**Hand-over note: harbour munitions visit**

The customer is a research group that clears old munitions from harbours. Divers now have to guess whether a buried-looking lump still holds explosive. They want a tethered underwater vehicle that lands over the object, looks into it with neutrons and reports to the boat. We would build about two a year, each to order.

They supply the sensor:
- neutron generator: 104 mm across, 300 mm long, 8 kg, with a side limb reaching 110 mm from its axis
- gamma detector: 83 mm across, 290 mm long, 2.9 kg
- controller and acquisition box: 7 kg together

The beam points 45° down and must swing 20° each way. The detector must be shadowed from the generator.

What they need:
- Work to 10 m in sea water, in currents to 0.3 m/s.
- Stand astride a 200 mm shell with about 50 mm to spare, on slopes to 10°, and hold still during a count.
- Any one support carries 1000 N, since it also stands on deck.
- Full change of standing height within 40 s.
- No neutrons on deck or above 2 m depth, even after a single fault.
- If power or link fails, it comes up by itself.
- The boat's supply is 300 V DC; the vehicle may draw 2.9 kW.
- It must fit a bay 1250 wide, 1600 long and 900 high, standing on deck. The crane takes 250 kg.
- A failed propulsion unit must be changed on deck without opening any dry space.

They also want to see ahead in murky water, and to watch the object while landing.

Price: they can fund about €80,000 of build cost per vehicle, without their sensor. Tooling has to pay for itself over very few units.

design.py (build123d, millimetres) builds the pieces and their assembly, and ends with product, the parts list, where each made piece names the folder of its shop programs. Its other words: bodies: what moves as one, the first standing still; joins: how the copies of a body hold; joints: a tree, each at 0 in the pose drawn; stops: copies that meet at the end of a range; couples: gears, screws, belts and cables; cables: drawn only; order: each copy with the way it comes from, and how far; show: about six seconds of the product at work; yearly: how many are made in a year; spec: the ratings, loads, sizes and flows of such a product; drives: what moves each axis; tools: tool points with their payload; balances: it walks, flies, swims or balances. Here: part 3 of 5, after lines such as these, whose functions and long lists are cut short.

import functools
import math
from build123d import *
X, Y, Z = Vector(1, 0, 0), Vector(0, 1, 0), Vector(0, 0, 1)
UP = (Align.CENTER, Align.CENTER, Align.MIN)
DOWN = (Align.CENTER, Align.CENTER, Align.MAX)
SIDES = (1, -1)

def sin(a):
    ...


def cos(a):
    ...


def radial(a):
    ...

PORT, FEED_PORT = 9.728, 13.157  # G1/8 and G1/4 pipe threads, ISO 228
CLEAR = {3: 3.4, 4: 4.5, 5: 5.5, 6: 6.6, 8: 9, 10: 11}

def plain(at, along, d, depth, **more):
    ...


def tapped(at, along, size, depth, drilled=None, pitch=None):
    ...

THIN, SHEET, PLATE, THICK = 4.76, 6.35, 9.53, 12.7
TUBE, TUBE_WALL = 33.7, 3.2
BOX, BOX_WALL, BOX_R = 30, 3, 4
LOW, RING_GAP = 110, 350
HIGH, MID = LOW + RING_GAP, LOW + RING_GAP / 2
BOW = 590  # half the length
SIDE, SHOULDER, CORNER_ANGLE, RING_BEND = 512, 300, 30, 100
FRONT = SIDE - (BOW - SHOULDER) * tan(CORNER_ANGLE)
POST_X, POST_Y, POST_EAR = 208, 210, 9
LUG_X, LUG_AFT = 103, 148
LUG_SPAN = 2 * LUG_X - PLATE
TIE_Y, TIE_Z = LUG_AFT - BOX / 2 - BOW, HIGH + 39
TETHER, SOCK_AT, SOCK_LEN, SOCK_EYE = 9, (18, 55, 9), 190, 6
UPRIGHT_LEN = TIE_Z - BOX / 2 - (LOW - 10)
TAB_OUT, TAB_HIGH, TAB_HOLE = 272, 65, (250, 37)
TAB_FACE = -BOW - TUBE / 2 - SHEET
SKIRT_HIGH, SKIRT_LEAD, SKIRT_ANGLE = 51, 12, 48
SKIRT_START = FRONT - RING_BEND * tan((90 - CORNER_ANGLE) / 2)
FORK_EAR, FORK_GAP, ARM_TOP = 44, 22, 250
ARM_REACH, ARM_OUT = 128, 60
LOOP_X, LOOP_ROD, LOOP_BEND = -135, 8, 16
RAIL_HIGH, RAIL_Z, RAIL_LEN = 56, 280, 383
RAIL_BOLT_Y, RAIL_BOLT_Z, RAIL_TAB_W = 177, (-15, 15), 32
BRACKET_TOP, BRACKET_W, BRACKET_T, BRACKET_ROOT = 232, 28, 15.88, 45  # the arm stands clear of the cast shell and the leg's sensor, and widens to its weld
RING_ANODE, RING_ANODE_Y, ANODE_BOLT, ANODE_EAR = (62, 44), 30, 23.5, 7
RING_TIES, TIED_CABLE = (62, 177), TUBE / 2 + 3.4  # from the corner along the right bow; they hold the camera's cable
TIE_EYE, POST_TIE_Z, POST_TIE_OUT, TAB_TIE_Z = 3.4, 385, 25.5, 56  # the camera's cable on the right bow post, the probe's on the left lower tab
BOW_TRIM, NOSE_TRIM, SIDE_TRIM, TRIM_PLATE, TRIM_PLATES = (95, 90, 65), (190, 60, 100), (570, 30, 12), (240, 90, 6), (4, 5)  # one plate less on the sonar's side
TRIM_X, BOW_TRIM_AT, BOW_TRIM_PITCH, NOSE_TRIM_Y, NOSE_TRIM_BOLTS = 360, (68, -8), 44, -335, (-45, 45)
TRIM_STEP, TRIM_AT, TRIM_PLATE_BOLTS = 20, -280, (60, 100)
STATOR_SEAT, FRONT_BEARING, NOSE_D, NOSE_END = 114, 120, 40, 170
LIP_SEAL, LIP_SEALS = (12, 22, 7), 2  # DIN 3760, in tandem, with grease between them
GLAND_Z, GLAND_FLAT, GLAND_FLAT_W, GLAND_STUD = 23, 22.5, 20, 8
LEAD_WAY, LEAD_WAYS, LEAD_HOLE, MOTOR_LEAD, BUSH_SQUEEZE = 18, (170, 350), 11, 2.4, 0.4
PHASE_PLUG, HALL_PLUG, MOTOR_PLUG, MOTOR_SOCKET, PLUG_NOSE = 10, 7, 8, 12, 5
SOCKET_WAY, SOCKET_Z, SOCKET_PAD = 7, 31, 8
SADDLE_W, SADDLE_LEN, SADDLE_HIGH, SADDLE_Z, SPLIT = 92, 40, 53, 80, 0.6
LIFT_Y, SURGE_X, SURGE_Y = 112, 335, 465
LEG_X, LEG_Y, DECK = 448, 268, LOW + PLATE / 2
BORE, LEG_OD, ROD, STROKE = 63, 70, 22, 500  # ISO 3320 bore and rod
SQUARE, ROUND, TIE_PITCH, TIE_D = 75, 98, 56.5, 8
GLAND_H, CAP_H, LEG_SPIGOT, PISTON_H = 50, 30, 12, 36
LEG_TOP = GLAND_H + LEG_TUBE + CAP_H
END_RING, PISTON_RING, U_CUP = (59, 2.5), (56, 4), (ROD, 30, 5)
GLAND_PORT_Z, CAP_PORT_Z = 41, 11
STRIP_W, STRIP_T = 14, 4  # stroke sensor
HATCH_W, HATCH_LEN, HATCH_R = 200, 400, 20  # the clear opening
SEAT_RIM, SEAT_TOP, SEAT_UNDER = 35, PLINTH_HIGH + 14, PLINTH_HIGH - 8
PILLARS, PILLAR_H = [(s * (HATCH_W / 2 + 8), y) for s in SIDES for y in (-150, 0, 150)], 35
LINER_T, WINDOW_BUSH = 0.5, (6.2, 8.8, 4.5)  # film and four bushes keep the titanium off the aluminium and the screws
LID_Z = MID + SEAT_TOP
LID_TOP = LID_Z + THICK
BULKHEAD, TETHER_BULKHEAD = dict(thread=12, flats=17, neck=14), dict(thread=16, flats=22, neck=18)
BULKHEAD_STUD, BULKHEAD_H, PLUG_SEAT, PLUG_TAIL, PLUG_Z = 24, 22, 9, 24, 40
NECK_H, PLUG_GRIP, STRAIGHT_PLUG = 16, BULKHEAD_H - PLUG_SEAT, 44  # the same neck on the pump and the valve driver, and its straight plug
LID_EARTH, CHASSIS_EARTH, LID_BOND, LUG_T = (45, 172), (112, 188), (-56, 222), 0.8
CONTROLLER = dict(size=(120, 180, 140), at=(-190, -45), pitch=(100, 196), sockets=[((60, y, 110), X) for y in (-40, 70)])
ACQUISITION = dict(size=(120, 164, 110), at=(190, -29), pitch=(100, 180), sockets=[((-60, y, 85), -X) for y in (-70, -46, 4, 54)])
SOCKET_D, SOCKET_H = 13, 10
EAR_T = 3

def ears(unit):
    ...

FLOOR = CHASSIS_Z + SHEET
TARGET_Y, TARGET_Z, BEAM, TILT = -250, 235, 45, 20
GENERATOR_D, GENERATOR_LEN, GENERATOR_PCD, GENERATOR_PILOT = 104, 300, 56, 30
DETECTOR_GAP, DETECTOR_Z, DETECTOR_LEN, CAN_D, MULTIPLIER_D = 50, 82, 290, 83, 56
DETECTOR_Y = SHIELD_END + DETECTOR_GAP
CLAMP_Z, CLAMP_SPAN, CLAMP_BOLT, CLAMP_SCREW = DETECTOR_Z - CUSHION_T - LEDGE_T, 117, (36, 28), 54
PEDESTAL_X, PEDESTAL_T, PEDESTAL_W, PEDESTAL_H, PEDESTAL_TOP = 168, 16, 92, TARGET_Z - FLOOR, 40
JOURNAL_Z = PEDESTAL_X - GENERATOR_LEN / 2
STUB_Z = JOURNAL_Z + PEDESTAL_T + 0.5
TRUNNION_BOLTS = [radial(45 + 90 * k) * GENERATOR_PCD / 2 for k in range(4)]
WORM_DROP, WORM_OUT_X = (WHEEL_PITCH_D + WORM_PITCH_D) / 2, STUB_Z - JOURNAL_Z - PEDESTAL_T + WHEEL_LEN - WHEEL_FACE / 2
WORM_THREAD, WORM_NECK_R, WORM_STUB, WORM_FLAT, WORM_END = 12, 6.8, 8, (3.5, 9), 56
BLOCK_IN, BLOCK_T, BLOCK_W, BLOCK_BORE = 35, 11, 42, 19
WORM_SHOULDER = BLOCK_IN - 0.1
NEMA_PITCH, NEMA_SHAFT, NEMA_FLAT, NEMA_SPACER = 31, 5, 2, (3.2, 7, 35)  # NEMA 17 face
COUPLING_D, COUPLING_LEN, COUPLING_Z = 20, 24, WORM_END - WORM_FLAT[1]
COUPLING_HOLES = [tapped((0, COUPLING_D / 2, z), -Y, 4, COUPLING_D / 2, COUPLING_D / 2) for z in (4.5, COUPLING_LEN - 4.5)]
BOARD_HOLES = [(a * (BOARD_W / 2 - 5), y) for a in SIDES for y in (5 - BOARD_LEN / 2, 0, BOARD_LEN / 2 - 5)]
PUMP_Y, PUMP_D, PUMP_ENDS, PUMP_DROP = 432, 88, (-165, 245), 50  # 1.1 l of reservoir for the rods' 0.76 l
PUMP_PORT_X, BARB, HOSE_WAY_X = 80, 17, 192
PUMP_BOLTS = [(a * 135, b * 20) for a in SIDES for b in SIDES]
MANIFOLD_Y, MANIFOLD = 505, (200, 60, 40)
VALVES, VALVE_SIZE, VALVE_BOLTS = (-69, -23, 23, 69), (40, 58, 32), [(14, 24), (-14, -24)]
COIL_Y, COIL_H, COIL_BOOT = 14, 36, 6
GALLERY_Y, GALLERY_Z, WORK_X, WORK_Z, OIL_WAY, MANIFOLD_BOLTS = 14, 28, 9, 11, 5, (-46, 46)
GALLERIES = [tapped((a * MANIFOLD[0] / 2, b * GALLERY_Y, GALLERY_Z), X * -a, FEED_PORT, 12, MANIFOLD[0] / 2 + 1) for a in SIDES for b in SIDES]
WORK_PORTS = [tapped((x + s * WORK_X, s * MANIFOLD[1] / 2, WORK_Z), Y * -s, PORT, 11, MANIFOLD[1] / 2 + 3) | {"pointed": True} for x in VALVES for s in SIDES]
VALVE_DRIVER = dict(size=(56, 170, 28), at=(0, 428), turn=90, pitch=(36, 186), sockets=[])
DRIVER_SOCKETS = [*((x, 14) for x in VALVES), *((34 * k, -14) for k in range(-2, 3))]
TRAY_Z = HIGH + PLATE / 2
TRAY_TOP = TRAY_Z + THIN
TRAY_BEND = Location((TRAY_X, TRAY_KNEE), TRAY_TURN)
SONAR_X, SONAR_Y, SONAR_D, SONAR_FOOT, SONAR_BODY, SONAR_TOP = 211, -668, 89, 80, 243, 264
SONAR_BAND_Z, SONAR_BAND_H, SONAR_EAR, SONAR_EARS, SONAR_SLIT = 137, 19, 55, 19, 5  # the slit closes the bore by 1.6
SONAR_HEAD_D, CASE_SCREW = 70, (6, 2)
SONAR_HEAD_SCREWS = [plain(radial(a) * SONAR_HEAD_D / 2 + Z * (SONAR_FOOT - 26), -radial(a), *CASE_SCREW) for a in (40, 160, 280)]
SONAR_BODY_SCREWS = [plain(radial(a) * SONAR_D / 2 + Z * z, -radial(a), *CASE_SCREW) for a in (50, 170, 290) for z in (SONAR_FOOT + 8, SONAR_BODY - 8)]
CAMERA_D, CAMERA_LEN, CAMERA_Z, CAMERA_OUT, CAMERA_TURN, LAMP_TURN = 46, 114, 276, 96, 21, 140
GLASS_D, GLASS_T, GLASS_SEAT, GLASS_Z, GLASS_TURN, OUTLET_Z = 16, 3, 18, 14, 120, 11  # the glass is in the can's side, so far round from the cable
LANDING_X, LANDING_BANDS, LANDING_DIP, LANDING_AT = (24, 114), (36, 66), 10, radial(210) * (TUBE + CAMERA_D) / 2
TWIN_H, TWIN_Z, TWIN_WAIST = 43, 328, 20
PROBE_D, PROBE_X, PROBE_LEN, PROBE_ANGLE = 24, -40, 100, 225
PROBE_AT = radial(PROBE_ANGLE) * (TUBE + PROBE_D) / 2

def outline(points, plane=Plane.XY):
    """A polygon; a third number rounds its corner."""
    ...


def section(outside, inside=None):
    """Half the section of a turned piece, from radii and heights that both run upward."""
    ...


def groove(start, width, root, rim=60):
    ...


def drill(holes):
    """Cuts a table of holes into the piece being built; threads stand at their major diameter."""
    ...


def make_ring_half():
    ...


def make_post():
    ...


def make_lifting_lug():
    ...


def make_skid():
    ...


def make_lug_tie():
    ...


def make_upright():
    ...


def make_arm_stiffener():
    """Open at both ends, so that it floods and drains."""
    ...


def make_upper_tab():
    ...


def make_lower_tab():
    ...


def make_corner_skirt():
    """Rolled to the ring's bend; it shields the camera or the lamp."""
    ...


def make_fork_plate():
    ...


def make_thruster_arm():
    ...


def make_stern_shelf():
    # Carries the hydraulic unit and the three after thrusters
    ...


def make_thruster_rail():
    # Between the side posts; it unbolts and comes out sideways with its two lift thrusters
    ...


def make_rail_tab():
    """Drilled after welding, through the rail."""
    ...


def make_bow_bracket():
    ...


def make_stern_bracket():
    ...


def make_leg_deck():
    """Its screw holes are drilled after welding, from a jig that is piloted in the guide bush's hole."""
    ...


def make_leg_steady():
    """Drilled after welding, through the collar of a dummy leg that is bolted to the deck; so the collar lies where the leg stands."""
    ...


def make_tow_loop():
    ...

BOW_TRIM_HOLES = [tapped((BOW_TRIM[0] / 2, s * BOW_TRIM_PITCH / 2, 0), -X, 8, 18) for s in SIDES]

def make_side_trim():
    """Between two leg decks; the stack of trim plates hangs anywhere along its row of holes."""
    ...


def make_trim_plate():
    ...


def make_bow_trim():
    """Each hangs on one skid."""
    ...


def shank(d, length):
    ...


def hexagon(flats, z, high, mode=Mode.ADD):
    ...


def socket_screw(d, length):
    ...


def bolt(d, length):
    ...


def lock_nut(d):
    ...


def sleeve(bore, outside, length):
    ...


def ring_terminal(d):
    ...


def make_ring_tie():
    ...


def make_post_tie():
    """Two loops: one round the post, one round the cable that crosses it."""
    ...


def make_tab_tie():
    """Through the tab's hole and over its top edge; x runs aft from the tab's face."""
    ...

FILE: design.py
def make_tether_grip():
    """A braided sock, which draws tighter on the tether the harder that pulls; its eye lies on the frame."""
    start = Vector(SOCK_AT) - X * (TETHER / 2 + 1.5)
    with BuildPart() as grip:
        Cylinder(9, SOCK_EYE, align=UP)
        with Locations(Plane(Z * SOCK_EYE / 2, z_dir=start - Z * SOCK_EYE / 2)):
            Cylinder(2.5, start.length + 6, align=UP)
        with Locations(Plane(SOCK_AT, z_dir=Y)):
            Cylinder(TETHER / 2 + 1.5, SOCK_LEN, align=UP)
        drill([plain(Vector(SOCK_AT) - Y * 10, Y, TETHER, SOCK_LEN + 10), plain((0, 0, 0), Z, CLEAR[6], SOCK_EYE)])
    return grip.part


RING_ANODE_TAP = [tapped((-ANODE_BOLT, SPLIT, 0), Y, 5, 16, 25)]


def make_ring_anode():
    """Half a collar; its screw goes into the nut that is cast in the other half."""
    r, half = RING_ANODE[0] / 2, RING_ANODE[1] / 2
    with BuildPart() as anode:
        revolve(section([(r - 7, -half), (r, 12 - half), (r, half - 12), (r - 7, half)], [(TUBE / 2, -half), (TUBE / 2, half)]))
        split(bisect_by=Plane((0, SPLIT, 0), z_dir=Y))
        drill([*RING_ANODE_TAP, plain((ANODE_BOLT, 0, 0), Y, CLEAR[5], r), plain((ANODE_BOLT, ANODE_EAR, 0), Y, 9.5, r)])
    return anode.part


def make_rail_anode():
    with BuildPart() as anode:
        revolve(section([*shank(6, 18), (7, 0), (7, 34), (5, 38)]))
    return anode.part


# ================================================================ Bought: bearings, seals and fittings
def bearing_ring(sizes, inner):
    bore, outside, wide = sizes
    race = bore + 0.32 * (outside - bore)
    return sleeve(bore, race, wide) if inner else sleeve(race + 0.6, outside, wide)


def make_coupling():
    with BuildPart() as coupling:
        Cylinder(COUPLING_D / 2, COUPLING_LEN, align=UP)
        for k in (-1, 0, 1):
            revolve(groove(COUPLING_LEN / 2 + 2 * k - 0.3, 0.6, 12), mode=Mode.SUBTRACT)
        drill([plain((0, 0, 0), Z, WORM_STUB, WORM_FLAT[1] + 6), plain((0, 0, 0), Z, NEMA_SHAFT, COUPLING_LEN), *COUPLING_HOLES])
    return coupling.part


def o_ring(bore, cord):
    with BuildPart() as ring:
        Torus((bore + cord) / 2, cord / 2)
    return ring.part


def cord_ring(plan, cord):
    path = plan.wire()
    with BuildPart() as ring:
        with BuildSketch(Plane(path @ 0, z_dir=path % 0)):
            Circle(cord / 2)
        sweep(path=path)
    return ring.part


def make_lip_seal():
    """The open side, with its spring, looks to +z and the sea, which presses the lip on; the motor runs dry."""
    r, h, w = LIP_SEAL[0] / 2, (LIP_SEAL[1] - LIP_SEAL[0]) / 2, LIP_SEAL[2]
    ring = [(0.93, 0), (1, 0.1), (1, 0.9), (0.93, 1), (0.76, 1), (0.72, 0.95), (0.72, 0.28)]
    lip = [(0.3, 0.28), (0.25, 0.42), (0.3, 0.56), (0.4, 0.62), (0.4, 0.88), (0.3, 0.95), (0.23, 0.95), (0, 0.72), (0.205, 0.28), (0.22, 0)]
    with BuildPart() as seal:
        revolve(outline([*((r + a * h, b * w) for a, b in ring), *((r + a * w, b * w) for a, b in lip)], Plane.XZ))
    return seal.part


def u_cup(shape):
    r, w, h = U_CUP[0] / 2, (U_CUP[1] - U_CUP[0]) / 2, U_CUP[2]
    with BuildPart() as seal:
        revolve(outline([(r + a * w, b * h) for a, b in shape], Plane.XZ))
    return seal.part


def make_rod_seal():
    return u_cup([(0.5, 0.55), (0.3, 1), (0.12, 1), (0, 0.82), (0.05, 0.4), (0.07, 0), (0.93, 0), (0.95, 0.4), (1, 0.82), (0.88, 1), (0.7, 1)])


def make_wiper():
    return u_cup([(0, 0), (0.2, 0), (0.55, 0.25), (0.6, 0), (1, 0), (1, 1), (0.2, 1), (0.2, 0.5)])


def make_motor_gland():
    """The cable is potted in it core by core, so that no water passes along the cable."""
    d, flats = BULKHEAD["thread"], 15
    with BuildPart() as gland:
        revolve(section([(d / 2, -GLAND_STUD), (d / 2, 5.5), (0.55 * flats, 5.5), (0.55 * flats, BULKHEAD_H - 6), (0.4 * flats, BULKHEAD_H)]))
        hexagon(flats, 0, 3.5)
        Cylinder(3.3, 3 * BULKHEAD_H, mode=Mode.SUBTRACT)
    return gland.part


def plug_nose(d):
    """Round with a flat, which is its key."""
    with BuildSketch(Plane.XY.offset(MOTOR_SOCKET)) as nose:
        Circle(d / 2 - 1)
        with Locations((d - 2, 0)):
            Rectangle(d, d, mode=Mode.SUBTRACT)
    return nose.sketch


def motor_socket(d):
    with BuildPart() as part:
        revolve(section([(d / 2 - 0.7, 0), (d / 2, 0.7), (d / 2, MOTOR_SOCKET)]))
        extrude(plug_nose(d), -PLUG_NOSE, mode=Mode.SUBTRACT)
    return part.part


def motor_plug(d):
    with BuildPart() as part:
        revolve(section([(d / 2, MOTOR_SOCKET), (d / 2, MOTOR_SOCKET + MOTOR_PLUG, 1)]))
        extrude(plug_nose(d), 0.5 - PLUG_NOSE)
    return part.part


def bulkhead(thread, flats, neck):
    """Tight with or without its plug. The stud's end is the keyed socket for the lead inside the hull."""
    with BuildPart() as connector:
        revolve(section([*shank(thread, BULKHEAD_STUD), (neck / 2, 0), (neck / 2, BULKHEAD_H - 0.8), (neck / 2 - 0.8, BULKHEAD_H)]))
        hexagon(flats, 0, 6)
    return connector.part


def angle_plug(neck):
    """Moulded on its cable, which leaves along +x; the locking sleeve screws on to the bulkhead's neck."""
    r = neck / 2
    with BuildPart() as plug:
        revolve(section([(r + 3, PLUG_SEAT), (r + 3, BULKHEAD_H + 7), (r + 1, BULKHEAD_H + 9), (r + 1, PLUG_Z + r + 2, 2)]))
        with Locations(Plane((0, 0, PLUG_Z), z_dir=X)):
            Cylinder(r - 1.5, PLUG_TAIL, align=UP)
        Cylinder(r, BULKHEAD_H, align=UP, mode=Mode.SUBTRACT)
    return plug.part

def make_straight_plug():
    """Moulded on its cable, which leaves along +z, so the key may stand any way round."""
    r = BULKHEAD["neck"] / 2
    with BuildPart() as plug:
        revolve(section([(r + 3, NECK_H - PLUG_GRIP), (r + 3, NECK_H + 7), (r, NECK_H + 9), (r, STRAIGHT_PLUG - 10), (r - 2.5, STRAIGHT_PLUG)]))
        Cylinder(r, NECK_H, align=UP, mode=Mode.SUBTRACT)
    return plug.part


def make_depth_switch():
    """The sea reaches its diaphragm through the top; both leads are inside the hull."""
    with BuildPart() as switch:
        revolve(section([*shank(BULKHEAD["thread"], BULKHEAD_STUD), (10.5, 0), (10.5, 30, 2)]))
        hexagon(22, 0, 8)
        drill([plain((0, 0, 30), -Z, 5, 6)])
    return switch.part


def make_test_plug():
    """The hull's vacuum is drawn through its spout."""
    with BuildPart() as plug:
        revolve(section([*shank(PORT, 8), (6, 0), (6, 14), (11, 18), (11, 54, 4)]))
        hexagon(14, 0, 8)
        with Locations(Plane((0, 0, 43), z_dir=-X)):
            Cylinder(6, 34, align=UP)
    return plug.part


def hose_elbow(thread, stud, body, hose, bore, reach):
    """Its barb grips a push-on hose without a clip; the barb's axis stands 0.6 of the body over the seat."""
    with BuildPart() as elbow:
        Box(body, body, body + 1, align=UP)
        chamfer(elbow.edges().filter_by(Axis.Z), 1)
        revolve(section(shank(thread, stud)))
        with Locations(Location((0, 0, 0.6 * body), (0, 90, 0))):
            Cylinder(hose / 2 + 0.3, reach, align=UP)
            Cylinder(bore / 2, reach, align=UP, mode=Mode.SUBTRACT)
        with Locations((0, 0, 0.6 * body + bore / 2)):
            Cylinder(bore / 2, body + stud + 1, align=DOWN, mode=Mode.SUBTRACT)
    return elbow.part


def screw_plug(thread, stud, head, key):
    with BuildPart() as plug:
        revolve(section([*shank(thread, stud), (head / 2, 0), (head / 2, 3)]))
        hexagon(key, 3, -4, Mode.SUBTRACT)
    return plug.part


# ================================================================ Bought: sensors, cased units and hydraulics
ALPHA, ALPHA_LEN = Vector(0, -cos(BEAM), sin(BEAM)), 110
GENERATOR_HOLES = [tapped((s * GENERATOR_LEN / 2, p.X, p.Y), X * -s, 5, 10, 10) for s in SIDES for p in TRUNNION_BOLTS]


def make_generator():
    """The target is at the origin; the alpha detector looks at it from behind the beam."""
    r, end = GENERATOR_D / 2, GENERATOR_LEN / 2
    with BuildPart() as generator:
        half = [(r - 4, 50), (r, 54), (r, end - 2), (r - 2, end), (GENERATOR_PILOT / 2, end), (GENERATOR_PILOT / 2, end - 3), (0, end - 3)]
        revolve(outline([*((z, q) for q, z in half), *((-z, q) for q, z in half[::-1])]), Axis.X)
        with Locations(Plane((0, 0, 0), z_dir=ALPHA)):
            Cylinder(24, ALPHA_LEN - 35, align=UP)
            with Locations((0, 0, ALPHA_LEN)):
                Cylinder(32, 35, align=DOWN)
        with Locations((-100, 0, 0)):
            Cylinder(9, r + 14, align=UP)  # supply socket
        drill(GENERATOR_HOLES)
    return generator.part


def make_detector():
    with BuildPart() as detector:
        revolve(section([(CAN_D / 2 - 1, 0), (CAN_D / 2, 1), (CAN_D / 2, 98), (MULTIPLIER_D / 2, 116), (MULTIPLIER_D / 2, DETECTOR_LEN - 14), (7, DETECTOR_LEN - 14), (7, DETECTOR_LEN)]))
    return detector.part


def lid_threads(unit):
    return [tapped((x, y, unit["size"][2]), -Z, 3, 7, 7) for x, y in BOARD_HOLES]


def cased(unit, holes=(), ribs=0):
    wide, long, high = unit["size"]
    with BuildPart() as case:
        Box(wide, long, high, align=UP)
        fillet(case.edges().filter_by(Axis.Z), 3)
        Box(wide, long + 32, EAR_T, align=UP)
        if ribs:
            with Locations((0, 0, high)):
                with GridLocations(wide / (ribs + 1), 0, ribs, 1):
                    Box(4, long, 8, align=DOWN, mode=Mode.SUBTRACT)
        for p, out in unit["sockets"]:
            with Locations(Plane(p, z_dir=out)):
                Cylinder(SOCKET_D / 2, SOCKET_H, align=UP)
        drill([*(plain(ear + Z * EAR_T, -Z, CLEAR[4], EAR_T) for ear in ears(unit)), *holes])
    return case.part


def make_leak_probe():
    """It lies over the window, where water gathers first."""
    with BuildPart() as probe:
        Box(24, 40, 8, align=UP)
    return probe.part


PUMP_HOLES = [tapped((x, y, 0), -Z, 6, 12, 12) for x, y in PUMP_BOLTS]
PUMP_NECKS = [Plane((PUMP_ENDS[0], 0, -PUMP_DROP), z_dir=-X)]
DRIVER_NECKS = [Plane((x, y, VALVE_DRIVER["size"][2])) for x, y in DRIVER_SOCKETS]


def socket_neck():
    """A unit's wet-mateable socket."""
    r, collar = BULKHEAD["neck"] / 2, BULKHEAD["flats"] / 2
    with BuildPart() as neck:
        revolve(section([(collar, 0), (collar, 2), (r, 2), (r, NECK_H - 0.8), (r - 0.8, NECK_H)]))
    return neck.part


def make_valve_driver():
    with BuildPart() as driver:
        add(cased(VALVE_DRIVER), rotation=(0, 0, VALVE_DRIVER["turn"]))
        with Locations(*DRIVER_NECKS):
            add(socket_neck())
    return driver.part


def make_pump():
    """Motor at -x, gear pump in the middle, compensated reservoir at +x; the oil leaves at -x and returns at +x."""
    r, (motor, tank) = PUMP_D / 2, PUMP_ENDS
    with BuildPart() as pump:
        with Locations((0, 0, -PUMP_DROP)):
            add(Solid.revolve(outline([(motor, 0), (motor, r, 8), (-30, r), (-30, r - 6), (20, r - 6), (20, r), (tank, r, 16), (tank, 0)]).face(), 360, Axis.X))
        Box(2 * PUMP_BOLTS[0][0] + 20, 56, 16, align=DOWN)
        for s in SIDES:
            with Locations(Location((s * PUMP_PORT_X, 0, -PUMP_DROP), (-90, 0, 0))):
                Cylinder(4.3, r + BARB, align=UP)
        with Locations(*PUMP_NECKS):
            add(socket_neck())
        drill(PUMP_HOLES)
    return pump.part


def make_valve():
    with BuildPart() as valve:
        Box(*VALVE_SIZE, align=UP)
        with Locations(*[(0, s * COIL_Y, VALVE_SIZE[2]) for s in SIDES]):
            Cylinder(11.5, COIL_H, align=UP)
        with Locations((0, -COIL_Y, VALVE_SIZE[2] + COIL_H)):  # the lead of both coils is moulded in
            Cylinder(3.5, COIL_BOOT, align=UP)
        with Locations((0, COIL_Y, VALVE_SIZE[2] + COIL_H)):  # the hand release opens both work ports to the return
            Cylinder(7, COIL_BOOT, align=UP)
        with Locations(*[(-x, y, VALVE_SIZE[2]) for x, y in VALVE_BOLTS]):  # the port reliefs, from the locked side of each check to the return
            Cylinder(4.5, 8, align=UP)
        drill([*(plain((x, y, 0), Z, CLEAR[4], VALVE_SIZE[2]) for x, y in VALVE_BOLTS), *(plain((s * x, s * y, 0), Z, OIL_WAY, 8) for x, y in ((WORK_X, 0), (0, GALLERY_Y)) for s in SIDES)])
    return valve.part


def make_stroke_sensor():
    with BuildPart() as strip:
        with Locations((0, (LEG_OD + STRIP_T) / 2, 0)):
            Box(STRIP_W, STRIP_T, STROKE + 30, align=UP)
        fillet(strip.edges().filter_by(Axis.Z).group_by(Axis.Y)[-1], 0.5)
    return strip.part


def make_sonar_head():
    with BuildPart() as head:
        revolve(section([(SONAR_HEAD_D / 2, 0, 9), (SONAR_HEAD_D / 2, SONAR_FOOT - 22), (SONAR_D / 2 - 3, SONAR_FOOT - 20), (SONAR_D / 2, SONAR_FOOT - 16), (SONAR_D / 2, SONAR_FOOT)]))
        drill(SONAR_HEAD_SCREWS)
    return head.part


def make_sonar_body():
    with BuildPart() as body:
        revolve(section([(SONAR_D / 2, SONAR_FOOT), (SONAR_D / 2, SONAR_BODY)]))
        drill(SONAR_BODY_SCREWS)
    return body.part


def make_sonar_case_screw():
    """The head, sunk in its counterbore."""
    d, deep = CASE_SCREW
    with BuildPart() as screw:
        revolve(section([(d / 2 - 0.15, -deep), (d / 2 - 0.15, -0.2, 0.6)]))
        hexagon(2.5, 0, -1.4, Mode.SUBTRACT)
    return screw.part


def make_sonar_cap():
    with BuildPart() as cap:
        revolve(section([(SONAR_D / 2 - 1, SONAR_BODY), (SONAR_D / 2 - 4, SONAR_BODY + 8), (24, SONAR_TOP, 20), (12, SONAR_TOP), (12, SONAR_TOP + 12), (7.5, SONAR_TOP + 14), (7.5, SONAR_TOP + 36)]))
    return cap.part


def camera_can(side):
    """Camera and lamp come in like cans, with the glass on +x and the cable to one side."""
    with BuildPart() as can:
        revolve(section([(CAMERA_D / 2 - 2, 0), (CAMERA_D / 2, 2), (CAMERA_D / 2, CAMERA_LEN - 2), (CAMERA_D / 2 - 2, CAMERA_LEN)]))
        drill([plain((GLASS_SEAT, 0, GLASS_Z), X, GLASS_D, CAMERA_D / 2)])
        with Locations(Plane((0, 0, OUTLET_Z), z_dir=radial(side * GLASS_TURN))):
            Cylinder(5.5, CAMERA_D / 2 + 8, align=UP)
    return can.part


def make_camera_glass():
    with BuildPart() as glass:
        Cylinder(GLASS_D / 2, GLASS_T, align=UP)
    return glass.part


def make_depth_probe():
    r = PROBE_D / 2
    with BuildPart() as probe:
        revolve(section([(r - 4, 0), (r, 6), (r, PROBE_LEN - 18), (r - 4, PROBE_LEN - 16), (r - 4, PROBE_LEN - 8), (5, PROBE_LEN)]))
    return probe.part


# ================================================================ Bought: units as their data sheets give them
FRAMELESS_MOTOR_OD = 50  # stator's outer diameter
FRAMELESS_MOTOR_STACK = 14  # length of the lamination stack
FRAMELESS_MOTOR_LEN = 22  # stator's length over both end windings
FRAMELESS_MOTOR_GAP_D = 35  # stator's inner diameter
FRAMELESS_MOTOR_GAP = 0.6  # air gap between rotor and stator
FRAMELESS_MOTOR_BORE = 26  # rotor's bore
FRAMELESS_MOTOR_RIM = 1.6  # bare rim on the stack's end faces, outside the windings
FRAMELESS_MOTOR_SLOTS = 18  # stator slots
FRAMELESS_MOTOR_POLES = 20  # rotor poles
FRAMELESS_MOTOR_HALL = 3  # Hall sensors, hung from a board over the upper windings down to the rotor's magnets; 0 if none
FRAMELESS_MOTOR_BOARD = 2.5  # height that the sensor board adds at +z
FRAMELESS_MOTOR_WIRE = 1.4  # phase lead's outer diameter


def make_frameless_motor_stack():
    with BuildPart() as stack:
        with Locations((0, 0, FRAMELESS_MOTOR_STACK / 2)):
            Cylinder(FRAMELESS_MOTOR_OD / 2, FRAMELESS_MOTOR_STACK)
            Cylinder(FRAMELESS_MOTOR_GAP_D / 2, FRAMELESS_MOTOR_STACK, mode=Mode.SUBTRACT)
        with Locations((0, 0, FRAMELESS_MOTOR_STACK / 2)):
            with PolarLocations(FRAMELESS_MOTOR_GAP_D / 2, FRAMELESS_MOTOR_SLOTS):
                Box(2.4, 1.2, FRAMELESS_MOTOR_STACK, mode=Mode.SUBTRACT)  # slot mouths between the teeth
    return stack.part


def make_frameless_motor_windings():
    tall = (FRAMELESS_MOTOR_LEN - FRAMELESS_MOTOR_STACK) / 2
    outer, inner = FRAMELESS_MOTOR_OD / 2 - FRAMELESS_MOTOR_RIM, FRAMELESS_MOTOR_GAP_D / 2 + 1.3
    with BuildPart() as windings:
        for z in (-tall / 2, FRAMELESS_MOTOR_STACK + tall / 2):
            with Locations((0, 0, z)):
                Cylinder(outer, tall)
                Cylinder(inner, tall, mode=Mode.SUBTRACT)
        ends = windings.edges().filter_by(GeomType.CIRCLE).group_by(Axis.Z)
        chamfer(ends[0] + ends[-1], tall * 0.3)
        for z in (-tall, FRAMELESS_MOTOR_STACK + tall):
            with Locations((0, 0, z)):
                with PolarLocations((outer + inner) / 2, FRAMELESS_MOTOR_SLOTS):
                    Box(outer - inner + 2, 0.5 + FRAMELESS_MOTOR_OD / 150, tall * 1.5, mode=Mode.SUBTRACT)  # between the coils
    return windings.part


def make_frameless_motor_rotor():
    outer = FRAMELESS_MOTOR_GAP_D / 2 - FRAMELESS_MOTOR_GAP
    with BuildPart() as rotor:
        with Locations((0, 0, FRAMELESS_MOTOR_STACK / 2)):
            Cylinder(outer, FRAMELESS_MOTOR_STACK + 4)  # the magnets stand 2 mm out at each end
            Cylinder(FRAMELESS_MOTOR_BORE / 2, FRAMELESS_MOTOR_STACK + 4, mode=Mode.SUBTRACT)
            with PolarLocations(outer, FRAMELESS_MOTOR_POLES):
                Box((outer - FRAMELESS_MOTOR_BORE / 2) * 1.1, 0.5, FRAMELESS_MOTOR_STACK + 4, mode=Mode.SUBTRACT)  # between the magnets
    return rotor.part


def make_frameless_motor_leads():
    top = (FRAMELESS_MOTOR_LEN + FRAMELESS_MOTOR_STACK) / 2
    mid = (FRAMELESS_MOTOR_OD / 2 - FRAMELESS_MOTOR_RIM + FRAMELESS_MOTOR_GAP_D / 2 + 1.3) / 2
    with BuildPart() as leads:
        for k in (-1, 0, 1):  # three phases; the first 15 mm of about 300
            with Locations(Location((0, 0, 0), (0, 0, 180 + (k + 0.5) * 360 / FRAMELESS_MOTOR_SLOTS)) * Location((mid, 0, top + 7.5))):
                Cylinder(FRAMELESS_MOTOR_WIRE / 2, 15)
        if FRAMELESS_MOTOR_HALL:
            with BuildPart(mode=Mode.ADD):
                with Locations((0, 0, top + 0.6)):
                    Cylinder(mid + 2, 1.2)
                    Cylinder(FRAMELESS_MOTOR_GAP_D / 2 + 0.4, 1.2, mode=Mode.SUBTRACT)
                    Box(FRAMELESS_MOTOR_OD, FRAMELESS_MOTOR_OD, 9, align=(Align.MAX, Align.CENTER, Align.CENTER), mode=Mode.SUBTRACT)
                for k in (-1, 0, 1):  # the sensors reach down beside the magnets' ends, 120 electrical degrees apart
                    with Locations(Location((0, 0, 0), (0, 0, k * 240 / FRAMELESS_MOTOR_POLES)) * Location((FRAMELESS_MOTOR_GAP_D / 2 + 0.65, 0, FRAMELESS_MOTOR_STACK + 0.2))):
                        Box(1, 2.8, top + 0.8 - FRAMELESS_MOTOR_STACK, align=(Align.CENTER, Align.CENTER, Align.MIN))
                for k in (-2, -1, 0, 1, 2):
                    with Locations((mid, k * 1.4, top + FRAMELESS_MOTOR_BOARD / 2)):
                        Box(1.2, 1.2, FRAMELESS_MOTOR_BOARD)  # pads of the five thin sensor leads
    return leads.part


STEPPER_NEMA_S = 42.3  # side of the square flange
STEPPER_NEMA_L = 48  # body length behind the flange's face
STEPPER_NEMA_P = 31  # pitch of the four screw holes
STEPPER_NEMA_HOLE = 3  # screw hole: thread's diameter (NEMA 8 to 17, tapped) or through hole (23, 34)
STEPPER_NEMA_DEEP = 4.5  # depth of the screw hole
STEPPER_NEMA_PILOT = 22  # centring boss's diameter
STEPPER_NEMA_PH = 2  # centring boss's height
STEPPER_NEMA_D = 5  # shaft diameter
STEPPER_NEMA_SL = 24  # shaft's length from the flange's face
STEPPER_NEMA_FLAT = 4.5  # from the flat, or the keyway's floor, to the shaft's far side; equal to D if round
STEPPER_NEMA_CUT = 5  # width of the flat or keyway
STEPPER_NEMA_CL = 15  # length of the flat or keyway from the shaft's end
STEPPER_NEMA_FRONT = 8  # front end cap's thickness
STEPPER_NEMA_REAR = 9  # rear end cap's thickness
STEPPER_NEMA_CH = 4.5  # chamfer of the four corners
STEPPER_NEMA_HEAD = 0  # room cut in the corners for screw heads, radius; 0 if the holes are tapped
STEPPER_NEMA_WIRE = 1.2  # lead's outer diameter


def stepper_nema_helper(top, tall):
    """A length of the body behind the flange, with room for the screw heads."""
    with BuildPart() as block:
        with Locations((0, 0, top - tall / 2)):
            Box(STEPPER_NEMA_S, STEPPER_NEMA_S, tall)
        chamfer(block.edges().filter_by(Axis.Z), STEPPER_NEMA_CH)
        if STEPPER_NEMA_HEAD:
            for a in (45, 135, 225, 315):
                with Locations(Location((0, 0, 0), (0, 0, a)) * Location((STEPPER_NEMA_P * 0.7071, 0, top - tall / 2))):
                    Cylinder(STEPPER_NEMA_HEAD, tall, mode=Mode.SUBTRACT)
                    Box(STEPPER_NEMA_S, 2 * STEPPER_NEMA_HEAD, tall, align=(Align.MIN, Align.CENTER, Align.CENTER), mode=Mode.SUBTRACT)
    return block.part


def make_stepper_nema_caps():
    with BuildPart() as caps:
        with Locations((0, 0, -STEPPER_NEMA_FRONT / 2)):
            Box(STEPPER_NEMA_S, STEPPER_NEMA_S, STEPPER_NEMA_FRONT)
        chamfer(caps.edges().filter_by(Axis.Z), STEPPER_NEMA_CH)
        with Locations((0, 0, STEPPER_NEMA_PH / 2)):
            Cylinder(STEPPER_NEMA_PILOT / 2, STEPPER_NEMA_PH)
        with Locations((0, 0, STEPPER_NEMA_PH)):
            Hole(STEPPER_NEMA_D / 2 + 0.1, STEPPER_NEMA_PH + STEPPER_NEMA_FRONT - 1)
            CounterBoreHole(STEPPER_NEMA_D / 2 + 0.1, STEPPER_NEMA_D * 0.9, 0.6, STEPPER_NEMA_PH + 1)  # shallow recess in front of the bearing
        with Locations(*[(x, y, 0) for x in (-STEPPER_NEMA_P / 2, STEPPER_NEMA_P / 2) for y in (-STEPPER_NEMA_P / 2, STEPPER_NEMA_P / 2)]):
            Hole(STEPPER_NEMA_HOLE / 2, STEPPER_NEMA_DEEP)
        add(stepper_nema_helper(STEPPER_NEMA_REAR - STEPPER_NEMA_L, STEPPER_NEMA_REAR))
        with Locations((0, -STEPPER_NEMA_S / 2, STEPPER_NEMA_REAR * 0.6 - STEPPER_NEMA_L)):
            Box(4 * STEPPER_NEMA_WIRE + 1.5, 4, STEPPER_NEMA_WIRE + 1.5, mode=Mode.SUBTRACT)  # where the leads come out
        if not STEPPER_NEMA_HEAD:
            with Locations(*[(x, y, -STEPPER_NEMA_L + 0.6) for x in (-STEPPER_NEMA_P / 2, STEPPER_NEMA_P / 2) for y in (-STEPPER_NEMA_P / 2, STEPPER_NEMA_P / 2)]):
                Cylinder((STEPPER_NEMA_S - STEPPER_NEMA_P) / 4, 1.2, mode=Mode.SUBTRACT)  # the case screws' heads lie in these
    return caps.part


def make_stepper_nema_stator():
    return stepper_nema_helper(-STEPPER_NEMA_FRONT, STEPPER_NEMA_L - STEPPER_NEMA_FRONT - STEPPER_NEMA_REAR)


def make_stepper_nema_shaft():
    low = 1.2 - STEPPER_NEMA_FRONT
    with BuildPart() as shaft:
        with Locations((0, 0, (STEPPER_NEMA_SL + low) / 2)):
            Cylinder(STEPPER_NEMA_D / 2, STEPPER_NEMA_SL - low)
        chamfer(shaft.edges().group_by(Axis.Z)[-1], 0.06 * STEPPER_NEMA_D)
        if STEPPER_NEMA_FLAT < STEPPER_NEMA_D:
            with Locations((0, STEPPER_NEMA_FLAT - STEPPER_NEMA_D / 2, STEPPER_NEMA_SL - STEPPER_NEMA_CL / 2)):
                Box(STEPPER_NEMA_CUT, STEPPER_NEMA_D, STEPPER_NEMA_CL, align=(Align.CENTER, Align.MIN, Align.CENTER), mode=Mode.SUBTRACT)
    return shaft.part


def make_stepper_nema_leads():
    with BuildPart() as leads:  # the first 12 mm of about 300
        with Locations(*[Location((k * STEPPER_NEMA_WIRE * 1.05, -STEPPER_NEMA_S / 2 - 5, STEPPER_NEMA_REAR * 0.6 - STEPPER_NEMA_L), (90, 0, 0)) for k in (-1.5, -0.5, 0.5, 1.5)]):
            Cylinder(STEPPER_NEMA_WIRE / 2, 14)
    return leads.part


MAGNETIC_ENCODER_D = 40.74  # ring diameter over its magnetic rim
MAGNETIC_ENCODER_BORE = 15  # bore, H7
MAGNETIC_ENCODER_WIDE = 10  # width of the magnetic rim
MAGNETIC_ENCODER_HUB = 27  # hub diameter
MAGNETIC_ENCODER_TALL = 18  # ring height with its hub
MAGNETIC_ENCODER_SET = 4  # set screws, two at 90 degrees
MAGNETIC_ENCODER_VERNIER = 63  # poles on a second track, by which the reader knows its place in the turn; 0 if incremental
MAGNETIC_ENCODER_GAP = 0.2  # air gap as drawn
MAGNETIC_ENCODER_RL = 35  # reader length, along the rim
MAGNETIC_ENCODER_RH = 25  # reader depth, away from the ring
MAGNETIC_ENCODER_RT = 10  # reader thickness, along the shaft
MAGNETIC_ENCODER_RS = 28  # between the reader's two M3 screws
MAGNETIC_ENCODER_RX = 17  # from the reader's sensing face to its screws
MAGNETIC_ENCODER_CABLE = 4.5  # cable diameter


def make_magnetic_encoder_reader():
    face = MAGNETIC_ENCODER_D / 2 + MAGNETIC_ENCODER_GAP
    with BuildPart() as reader:
        with Locations((face, 0, 0)):
            Box(MAGNETIC_ENCODER_RH, MAGNETIC_ENCODER_RL, MAGNETIC_ENCODER_RT, align=(Align.MIN, Align.CENTER, Align.MIN))
        fillet(reader.edges().filter_by(Axis.Z), 1.5)
        chamfer(reader.faces().sort_by(Axis.Z)[-1].edges(), 0.5)
        for wide, deep in ((3.4, MAGNETIC_ENCODER_RT), (5.8, 3.2)):  # slots for M3 socket heads, to set the air gap
            with BuildSketch(Plane.XY.offset(MAGNETIC_ENCODER_RT)):
                with Locations((face + MAGNETIC_ENCODER_RX, -MAGNETIC_ENCODER_RS / 2), (face + MAGNETIC_ENCODER_RX, MAGNETIC_ENCODER_RS / 2)):
                    SlotCenterToCenter(2, wide)
            extrude(amount=-deep, mode=Mode.SUBTRACT)
        with Locations(Location((face + MAGNETIC_ENCODER_RH, 0, MAGNETIC_ENCODER_RT / 2), (0, 90, 0))):
            Cylinder(MAGNETIC_ENCODER_CABLE / 2 + 1.2, 4, align=(Align.CENTER, Align.CENTER, Align.MIN))  # the cable's sleeve
        with Locations((face + 4, 0, MAGNETIC_ENCODER_RT)):
            Cylinder(1, 0.6, mode=Mode.SUBTRACT)  # marks the sensing point
    return reader.part


def make_magnetic_encoder_ring():
    up = (Align.CENTER, Align.CENTER, Align.MIN)
    with BuildPart() as ring:
        Cylinder(MAGNETIC_ENCODER_D / 2, MAGNETIC_ENCODER_WIDE, align=up)
        for z in (0, MAGNETIC_ENCODER_WIDE - 0.4):  # the edges of the magnetic rim, 1.5 mm thick
            with BuildSketch(Plane.XY.offset(z)):
                Circle(MAGNETIC_ENCODER_D / 2 - 1.5)
                Circle(MAGNETIC_ENCODER_D / 2 - 1.8, mode=Mode.SUBTRACT)
            extrude(amount=0.4, mode=Mode.SUBTRACT)
        if MAGNETIC_ENCODER_VERNIER:
            with BuildSketch(Plane.XY.offset(MAGNETIC_ENCODER_WIDE / 2 - 0.15)):  # parts the two tracks
                Circle(MAGNETIC_ENCODER_D / 2 + 1)
                Circle(MAGNETIC_ENCODER_D / 2 - 0.2, mode=Mode.SUBTRACT)
            extrude(amount=0.3, mode=Mode.SUBTRACT)
        Cylinder(MAGNETIC_ENCODER_HUB / 2, MAGNETIC_ENCODER_TALL, align=up)
        chamfer(ring.edges().group_by(Axis.Z)[-1], 0.5)
        Cylinder(MAGNETIC_ENCODER_BORE / 2, MAGNETIC_ENCODER_TALL, align=up, mode=Mode.SUBTRACT)
        for turn in (0, 90):
            with Locations(Location((0, 0, MAGNETIC_ENCODER_WIDE + 4), (-turn, 90 - turn, 0))):
                Cylinder(MAGNETIC_ENCODER_SET / 2, MAGNETIC_ENCODER_HUB, align=up, mode=Mode.SUBTRACT)
    return ring.part


SMALL_M = 3  # both threads, major diameter
SMALL_PITCH = 0.5  # thread pitch
SMALL_L = 10  # length of the hexagon, the height that it gives
SMALL_STUD = 6  # stud length
SMALL_AF = 5.5  # width across flats
SMALL_DEPTH = 6  # female thread depth


def make_small_standoff():
    up, down = (Align.CENTER, Align.CENTER, Align.MIN), (Align.CENTER, Align.CENTER, Align.MAX)
    with BuildPart() as standoff:
        Cylinder(0.59 * SMALL_AF, SMALL_L, align=up)
        chamfer(standoff.edges().filter_by(GeomType.CIRCLE), 0.08 * SMALL_AF)  # turned ends, which cut the hexagon's corners
        with BuildSketch():
            RegularPolygon(SMALL_AF / 2, 6, major_radius=False, rotation=30)
        extrude(amount=SMALL_L, mode=Mode.INTERSECT)
        with Locations((0, 0, SMALL_L)):
            Cylinder(SMALL_M / 2, SMALL_DEPTH, align=down, mode=Mode.SUBTRACT)  # female thread, at its major diameter
        Cylinder(SMALL_M / 2 - 0.65 * SMALL_PITCH, 1.5 * SMALL_PITCH, align=down)  # undercut
        with Locations((0, 0, -1.5 * SMALL_PITCH)):
            Cylinder(SMALL_M / 2, SMALL_STUD - 1.5 * SMALL_PITCH, align=down)  # stud
        chamfer(standoff.edges().group_by(Axis.Z)[0], 0.6 * SMALL_PITCH)
    return standoff.part


LARGE_M = 6  # both threads, major diameter
LARGE_PITCH = 1  # thread pitch
LARGE_L = PILLAR_H  # length of the hexagon, the height that it gives
LARGE_STUD = 10  # stud length
LARGE_AF = 10  # width across flats
LARGE_DEPTH = 12  # female thread depth


def make_large_standoff():
    up, down = (Align.CENTER, Align.CENTER, Align.MIN), (Align.CENTER, Align.CENTER, Align.MAX)
    with BuildPart() as standoff:
        Cylinder(0.59 * LARGE_AF, LARGE_L, align=up)
        chamfer(standoff.edges().filter_by(GeomType.CIRCLE), 0.08 * LARGE_AF)  # turned ends, which cut the hexagon's corners
        with BuildSketch():
            RegularPolygon(LARGE_AF / 2, 6, major_radius=False, rotation=30)
        extrude(amount=LARGE_L, mode=Mode.INTERSECT)
        with Locations((0, 0, LARGE_L)):
            Cylinder(LARGE_M / 2, LARGE_DEPTH, align=down, mode=Mode.SUBTRACT)  # female thread, at its major diameter
        Cylinder(LARGE_M / 2 - 0.65 * LARGE_PITCH, 1.5 * LARGE_PITCH, align=down)  # undercut
        with Locations((0, 0, -1.5 * LARGE_PITCH)):
            Cylinder(LARGE_M / 2, LARGE_STUD - 1.5 * LARGE_PITCH, align=down)  # stud
        chamfer(standoff.edges().group_by(Axis.Z)[0], 0.6 * LARGE_PITCH)
    return standoff.part


# ================================================================ Places
def at(origin, z=Z, x=None):
    return Location(Plane(Vector(origin), x_dir=x, z_dir=z))


def point(place, x=0, y=0, z=0):
    return tuple(round(v, 3) for v in (place * Pos(x, y, z)).position)


def way(place, v):
    return tuple(round(q, 5) for q in (place * Pos(v)).position - place.position)


def mouth(hole, out=0):
    """The place of a screw or fitting that goes into a hole."""
    return at(hole["at"] - hole["along"] * out, -hole["along"])


FLIP, ABOUT = Rot(0, 180, 0), Rot(0, 0, 180)
ENDS = (Rot(0, 0, 0), ABOUT)  # bow and stern
CORNERS = [(1, -1), (-1, -1), (1, 1), (-1, 1)]
LEG_NAMES = ["bow right leg", "bow left leg", "stern right leg", "stern left leg"]
LEGS = [Location((a * LEG_X, b * LEG_Y, DECK), 90 + 90 * b) for a, b in CORNERS]
BOW_THRUSTER = at((ARM_REACH - POST_X - SADDLE_Z, -BOW - ARM_OUT, ARM_TOP + SADDLE_HIGH), X, Y)
LIFT_NAMES = [name.replace("leg", "lift thruster") for name in LEG_NAMES]
THRUSTER_NAMES = ["bow thruster", "stern thruster", "right surge thruster", "left surge thruster", *LIFT_NAMES]
THRUSTERS = [BOW_THRUSTER, ABOUT * BOW_THRUSTER, *(at((s * SURGE_X, SURGE_Y - SADDLE_Z, ARM_TOP + SADDLE_HIGH), Y, -X) for s in SIDES),
             *(at((a * (SIDE - PLATE / 2 - SADDLE_HIGH), b * LIFT_Y, RAIL_Z - SADDLE_Z), Z, Y * a) for a, b in CORNERS)]  # ahead, the last four blow upward, clear of the silt
RIGHT_HANDED, LEFT_HANDED = (0, 2, 4, 7), (1, 3, 5, 6)
MOTORS = [t * at((0, 0, STATOR_SEAT), -Z, X) for t in THRUSTERS]
MOTOR_SOCKETS = [Location(radial(a) * SOCKET_WAY + Z * SOCKET_Z, a) for a in LEAD_WAYS]
SADDLES = [t * Pos(0, 0, SADDLE_Z - SADDLE_LEN / 2) for t in THRUSTERS]
CLAMPS = [Pos(0, DETECTOR_Y, CLAMP_Z), Pos(0, DETECTOR_Y, CLAMP_Z + CLAMP_SPAN) * FLIP]
UPPER, LOWER = Pos(0, 0, MID), Pos(0, 0, MID) * FLIP
TOP_HATCH, WINDOW = UPPER * Pos(0, 0, SEAT_TOP), LOWER * Pos(0, 0, SEAT_TOP + LINER_T)
LID = Pos(0, 0, LID_Z)
NOSE = Pos(0, NOSE_TRIM_Y, FLOOR + NOSE_TRIM[2] / 2)
TARGET = Pos(0, TARGET_Y, TARGET_Z)
TRUNNIONS = [TARGET * at((s * GENERATOR_LEN / 2, 0, 0), X * s, Y * s) for s in SIDES]
PEDESTALS = [t * Pos(0, 0, JOURNAL_Z) for t in TRUNNIONS]
WHEEL, ENCODER = (t * Pos(0, 0, STUB_Z) * turn for t, turn in zip(TRUNNIONS, ENDS))
READER = PEDESTALS[1] * Location((0, 0, PEDESTAL_T), -90)
ENCODER_SET = [tapped(radial(a) * 13.5 + Z * 14, -radial(a), 4, 6) for a in (0, 90)]
WORM = TARGET * at((PEDESTAL_X + PEDESTAL_T + WORM_OUT_X, 0, -WORM_DROP), Y, -X)
BLOCKS = [at(WORM.position + Y * s * BLOCK_IN, Y * s, X) for s in SIDES]
COUPLING = WORM * Pos(0, 0, COUPLING_Z)
WORM_BEARINGS = [at(WORM.position + Y * s * WORM_SHOULDER, Y * s) for s in SIDES]
STEPPER = at(WORM.position + Y * (BLOCK_IN + BLOCK_T + NEMA_SPACER[2]), -Y, X)
BOARDS = [Pos(*unit["at"], FLOOR + unit["size"][2]) for unit in (CONTROLLER, ACQUISITION)]
PUMP, VALVE_BLOCK = Pos(0, PUMP_Y, ARM_TOP - PLATE), Pos(0, MANIFOLD_Y, ARM_TOP)
DRIVER = Pos(*VALVE_DRIVER["at"], ARM_TOP)
WET_SOCKETS = [*(DRIVER * Location(plane) for plane in DRIVER_NECKS), PUMP * Location(PUMP_NECKS[0])]
TRAYS = [at((0, 0, TRAY_Z + THIN / 2), Z * s, X * s) for s in SIDES]
LEG_ELBOWS = [[leg * at((0, -SQUARE / 2, z), -Y, X * a * b) for z in (GLAND_PORT_Z, LEG_TOP - CAP_H + CAP_PORT_Z)] for leg, (a, b) in zip(LEGS, CORNERS)]
WORK_ELBOWS = [VALVE_BLOCK * at(h["at"], -h["along"], Z) for h in WORK_PORTS]
FEED_ELBOWS = [VALVE_BLOCK * at(h["at"], -h["along"], Z) for h in GALLERIES[1:3]]
TWINS = [Location((POST_X, -BOW, TWIN_Z), CAMERA_TURN), Location((-POST_X, -BOW, TWIN_Z), LAMP_TURN)]
BEHIND = at((0, 0, TWIN_H), -Z, X)
TWIN_FRONTS = [TWINS[0] * BEHIND, TWINS[1]]
CAMERAS, LAMPS = ([at(point(t, CAMERA_OUT, 0, CAMERA_Z - TWIN_Z), Z, -Y), at((x, BOW + LANDING_AT.X, LOW + LANDING_AT.Y), X * -s, (0, -cos(LANDING_DIP), -sin(LANDING_DIP)))]
                  for t, x, s in zip(TWINS, LANDING_X, SIDES))
GLASS = at((GLASS_SEAT, 0, GLASS_Z), X)
BOW_TRIMS = [Location((s * (LUG_SPAN - BOW_TRIM[0]) / 2, BOW_TRIM_AT[0] - BOW, LOW + BOW_TRIM_AT[1]), 90 - 90 * s) for s in SIDES]
TRIM_STACKS = [Location((s * TRIM_X, TRIM_AT, DECK - PLATE - SIDE_TRIM[2]), 90) for s in SIDES]
# Each stack has bolts of its own length, which end inside the side bar, under the leg deck
STACK_BOLTS = [[stack * Pos(x, 0, -count * TRIM_PLATE[2]) * FLIP for x in TRIM_PLATE_BOLTS] for stack, count in zip(TRIM_STACKS, TRIM_PLATES)]
RING_ANODES = [at((a * SIDE, RING_ANODE_Y, LOW), Y, X * b) for a in SIDES for b in SIDES]
RIGHT_BOW = at((FRONT, -BOW, HIGH), radial(90 - CORNER_ANGLE), radial(180 - CORNER_ANGLE))
POST_TIE, TAB_TIE = Pos(POST_X, -BOW, POST_TIE_Z), at((-TAB_HOLE[0], TAB_FACE, LOW), X, Y)
SONAR, SONAR_BAND = Pos(SONAR_X, SONAR_Y, 0), Pos(SONAR_X, SONAR_Y, SONAR_BAND_Z)
RAIL_BOLTS = [at((a * (SIDE + PLATE / 2), b * RAIL_BOLT_Y, RAIL_Z + z), X * a) for a in SIDES for b in SIDES for z in RAIL_BOLT_Z]
FORKS = [Pos(s * (POST_X + FORK_EAR), -BOW, ARM_TOP) for s in SIDES]
LEAK, PROBE = Pos(HATCH_W / 2 - 12, 158, MID - SEAT_TOP + 0.5), at((PROBE_X, PROBE_AT.X - BOW, PROBE_AT.Y + LOW), X)
EARTHS = [at((*LID_EARTH, LID_Z), -Z, -Y), at((*LID_EARTH, LID_Z - LUG_T), -Z, X), at((*CHASSIS_EARTH, FLOOR), Z, X), at((*LID_BOND, LID_TOP), Z, Y)]
GRIP = Pos(0, -TIE_Y, TIE_Z + BOX / 2)
FRAME_BOND = GRIP * Pos(0, 0, SOCK_EYE) * ABOUT


def corner_plates(z):
    """One flat piece serves all four corners, turned over."""
    return [at((a * LEG_X, b * LEG_Y, z), Z * -a * b, X * a) for a, b in CORNERS]


def on_tail(side, lane, along, up=0):
    """A point over a hose tray's slanting tail."""
    x, y, _ = point(TRAY_BEND, lane, along)
    return (side * x, y, TRAY_TOP + up)


def across_tray(middle, side, turn=0):
    """A tie's place: x outboard, y up."""
    out = Vector(side * cos(turn), sin(turn))
    return at(middle, out.cross(Z), out)


def on_floor(unit):
    return Location((*unit["at"], FLOOR), unit.get("turn", 0))


def under_lid(unit):
    return Pos(*unit["at"], LID_Z) * FLIP


def copies(piece, places, offset=Location()):
    return [place * offset * piece for place in places]


def within(frames, places):
    return [frame * place for frame in frames for place in places]


def level(points, z):
    return [Pos(x, y, z) for x, y in points]


if __name__ == "__main__":
    assembly = Compound(children=[
        *copies(make_ring_half(), within([Pos(0, 0, LOW), Pos(0, 0, HIGH)], ENDS)),  # Ring half
        *copies(make_post(), [*(Pos(a * POST_X, b * BOW, MID) for a, b in CORNERS), *(Location((a * SIDE, b * POST_Y, MID), 90) for a, b in CORNERS)]),  # Post
        *copies(make_lifting_lug(), within(ENDS, [at((s * LUG_X - PLATE / 2, -BOW, HIGH), X, Y) for s in SIDES])),  # Lifting lug
        *copies(make_skid(), within(ENDS, [at((s * LUG_X - PLATE / 2, -BOW, LOW), X, Y) for s in SIDES])),  # Skid
        *copies(make_lug_tie(), ENDS, Pos(0, TIE_Y, TIE_Z)),  # Lug tie
        at(((BOX - LUG_SPAN) / 2, TIE_Y, TIE_Z - (BOX + UPRIGHT_LEN) / 2), X, Z) * make_upright(),  # Upright-1
        *copies(make_upper_tab(), [at((s * TAB_HOLE[0], TAB_FACE + SHEET / 2, HIGH), Y * s, X * s) for s in SIDES]),  # Upper tab
        *copies(make_lower_tab(), [at((s * TAB_HOLE[0], TAB_FACE + SHEET / 2, LOW), Y * -s, X * s) for s in SIDES]),  # Lower tab
        *copies(make_corner_skirt(), [at((s * SKIRT_START, -BOW, HIGH - (TUBE + SKIRT_HIGH) / 2), Z * s, X * s) for s in SIDES]),  # Corner skirt
        *copies(make_fork_plate(), [Pos(POST_X, -BOW, ARM_TOP - PLATE), *(Location((s * POST_X, -BOW, ARM_TOP + FORK_GAP), 90 - 90 * s) for s in SIDES)]),  # Fork plate
        Pos(-POST_X, -BOW, ARM_TOP - PLATE) * make_thruster_arm(),  # Thruster arm-1
        Pos(ARM_REACH - POST_X - 10, -BOW - ARM_OUT, ARM_TOP - PLATE - BOX / 2) * make_arm_stiffener(),  # Arm stiffener-1
        Pos(0, 0, ARM_TOP - PLATE) * make_stern_shelf(),  # Stern shelf-1
        *copies(make_thruster_rail(), [at((s * SIDE, 0, RAIL_Z), X, Y) for s in SIDES]),  # Thruster rail

        *copies(make_rail_tab(), [at((a * (SIDE - PLATE), b * RAIL_BOLT_Y, RAIL_Z), X, Y * b) for a, b in CORNERS]),  # Rail tab
        *copies(bolt(8, 30), RAIL_BOLTS),  # Rail bolt
        *copies(lock_nut(8), RAIL_BOLTS, Pos(0, 0, -2 * PLATE) * FLIP),  # Rail nut
        *copies(make_bow_bracket(), [Location((s * SIDE, -POST_Y, BRACKET_TOP - BRACKET_T), 90 - 90 * s) for s in SIDES]),  # Bow bracket
        *copies(make_stern_bracket(), [Location((s * SIDE, POST_Y, BRACKET_TOP - BRACKET_T), 90 - 90 * s) for s in SIDES]),  # Stern bracket
        *copies(make_leg_deck(), corner_plates(LOW)),  # Leg deck
        *copies(make_leg_steady(), corner_plates(HIGH)),  # Leg steady
        at((LOOP_X, -BOW, LOW), X, Y) * make_tow_loop(),  # Tow loop-1
        *copies(make_side_trim(), [Location((s * TRIM_X, 0, DECK - PLATE - SIDE_TRIM[2] / 2), 90) for s in SIDES]),  # Side trim
        *copies(bolt(10, 20), level([(a * TRIM_X, b * LEG_Y) for a, b in CORNERS], DECK)),  # Trim bolt
        *copies(make_trim_plate(), [stack * Pos(0, 0, -(k + 0.5) * TRIM_PLATE[2]) for stack, count in zip(TRIM_STACKS, TRIM_PLATES) for k in range(count)]),  # Trim plate
        *copies(bolt(8, 35), STACK_BOLTS[0]),  # Short plate bolt
        *copies(bolt(8, 40), STACK_BOLTS[1]),  # Plate bolt
        *copies(make_bow_trim(), BOW_TRIMS),  # Bow trim
        *copies(socket_screw(8, 25), within(BOW_TRIMS, [mouth(h, PLATE) for h in BOW_TRIM_HOLES])),  # Trim screw
        FORKS[0] * sleeve(CLEAR[8], 13, FORK_GAP),  # Fork spacer-1
        FORKS[1] * sleeve(CLEAR[8], 38, FORK_GAP),  # Fork anode-1
        *copies(bolt(8, 55), FORKS, Pos(0, 0, FORK_GAP + PLATE)),  # Fork bolt
        *copies(lock_nut(8), FORKS, Pos(0, 0, -PLATE) * FLIP),  # Fork nut
        *copies(make_rail_anode(), [at((s * (SIDE + PLATE / 2), 0, RAIL_Z + 8), X * s) for s in SIDES]),  # Rail anode
        *copies(lock_nut(6), [at((s * (SIDE - PLATE / 2), 0, RAIL_Z + 8), X * -s) for s in SIDES]),  # Anode nut
        *copies(make_ring_anode(), RING_ANODES),  # Ring anode
        *copies(socket_screw(5, 20), RING_ANODES, at((ANODE_BOLT, ANODE_EAR, 0), Y)),  # Anode screw
        *copies(make_ring_tie(), [RIGHT_BOW * Pos(0, 0, z) for z in RING_TIES]),  # Ring tie
        POST_TIE * make_post_tie(),  # Post tie-1
        TAB_TIE * make_tab_tie(),  # Tab tie-1
        GRIP * make_tether_grip(),  # Tether grip-1
        FRAME_BOND * ring_terminal(6),  # Bond lug-1
        FRAME_BOND * Pos(0, 0, LUG_T) * socket_screw(6, 50),  # Grip screw-1
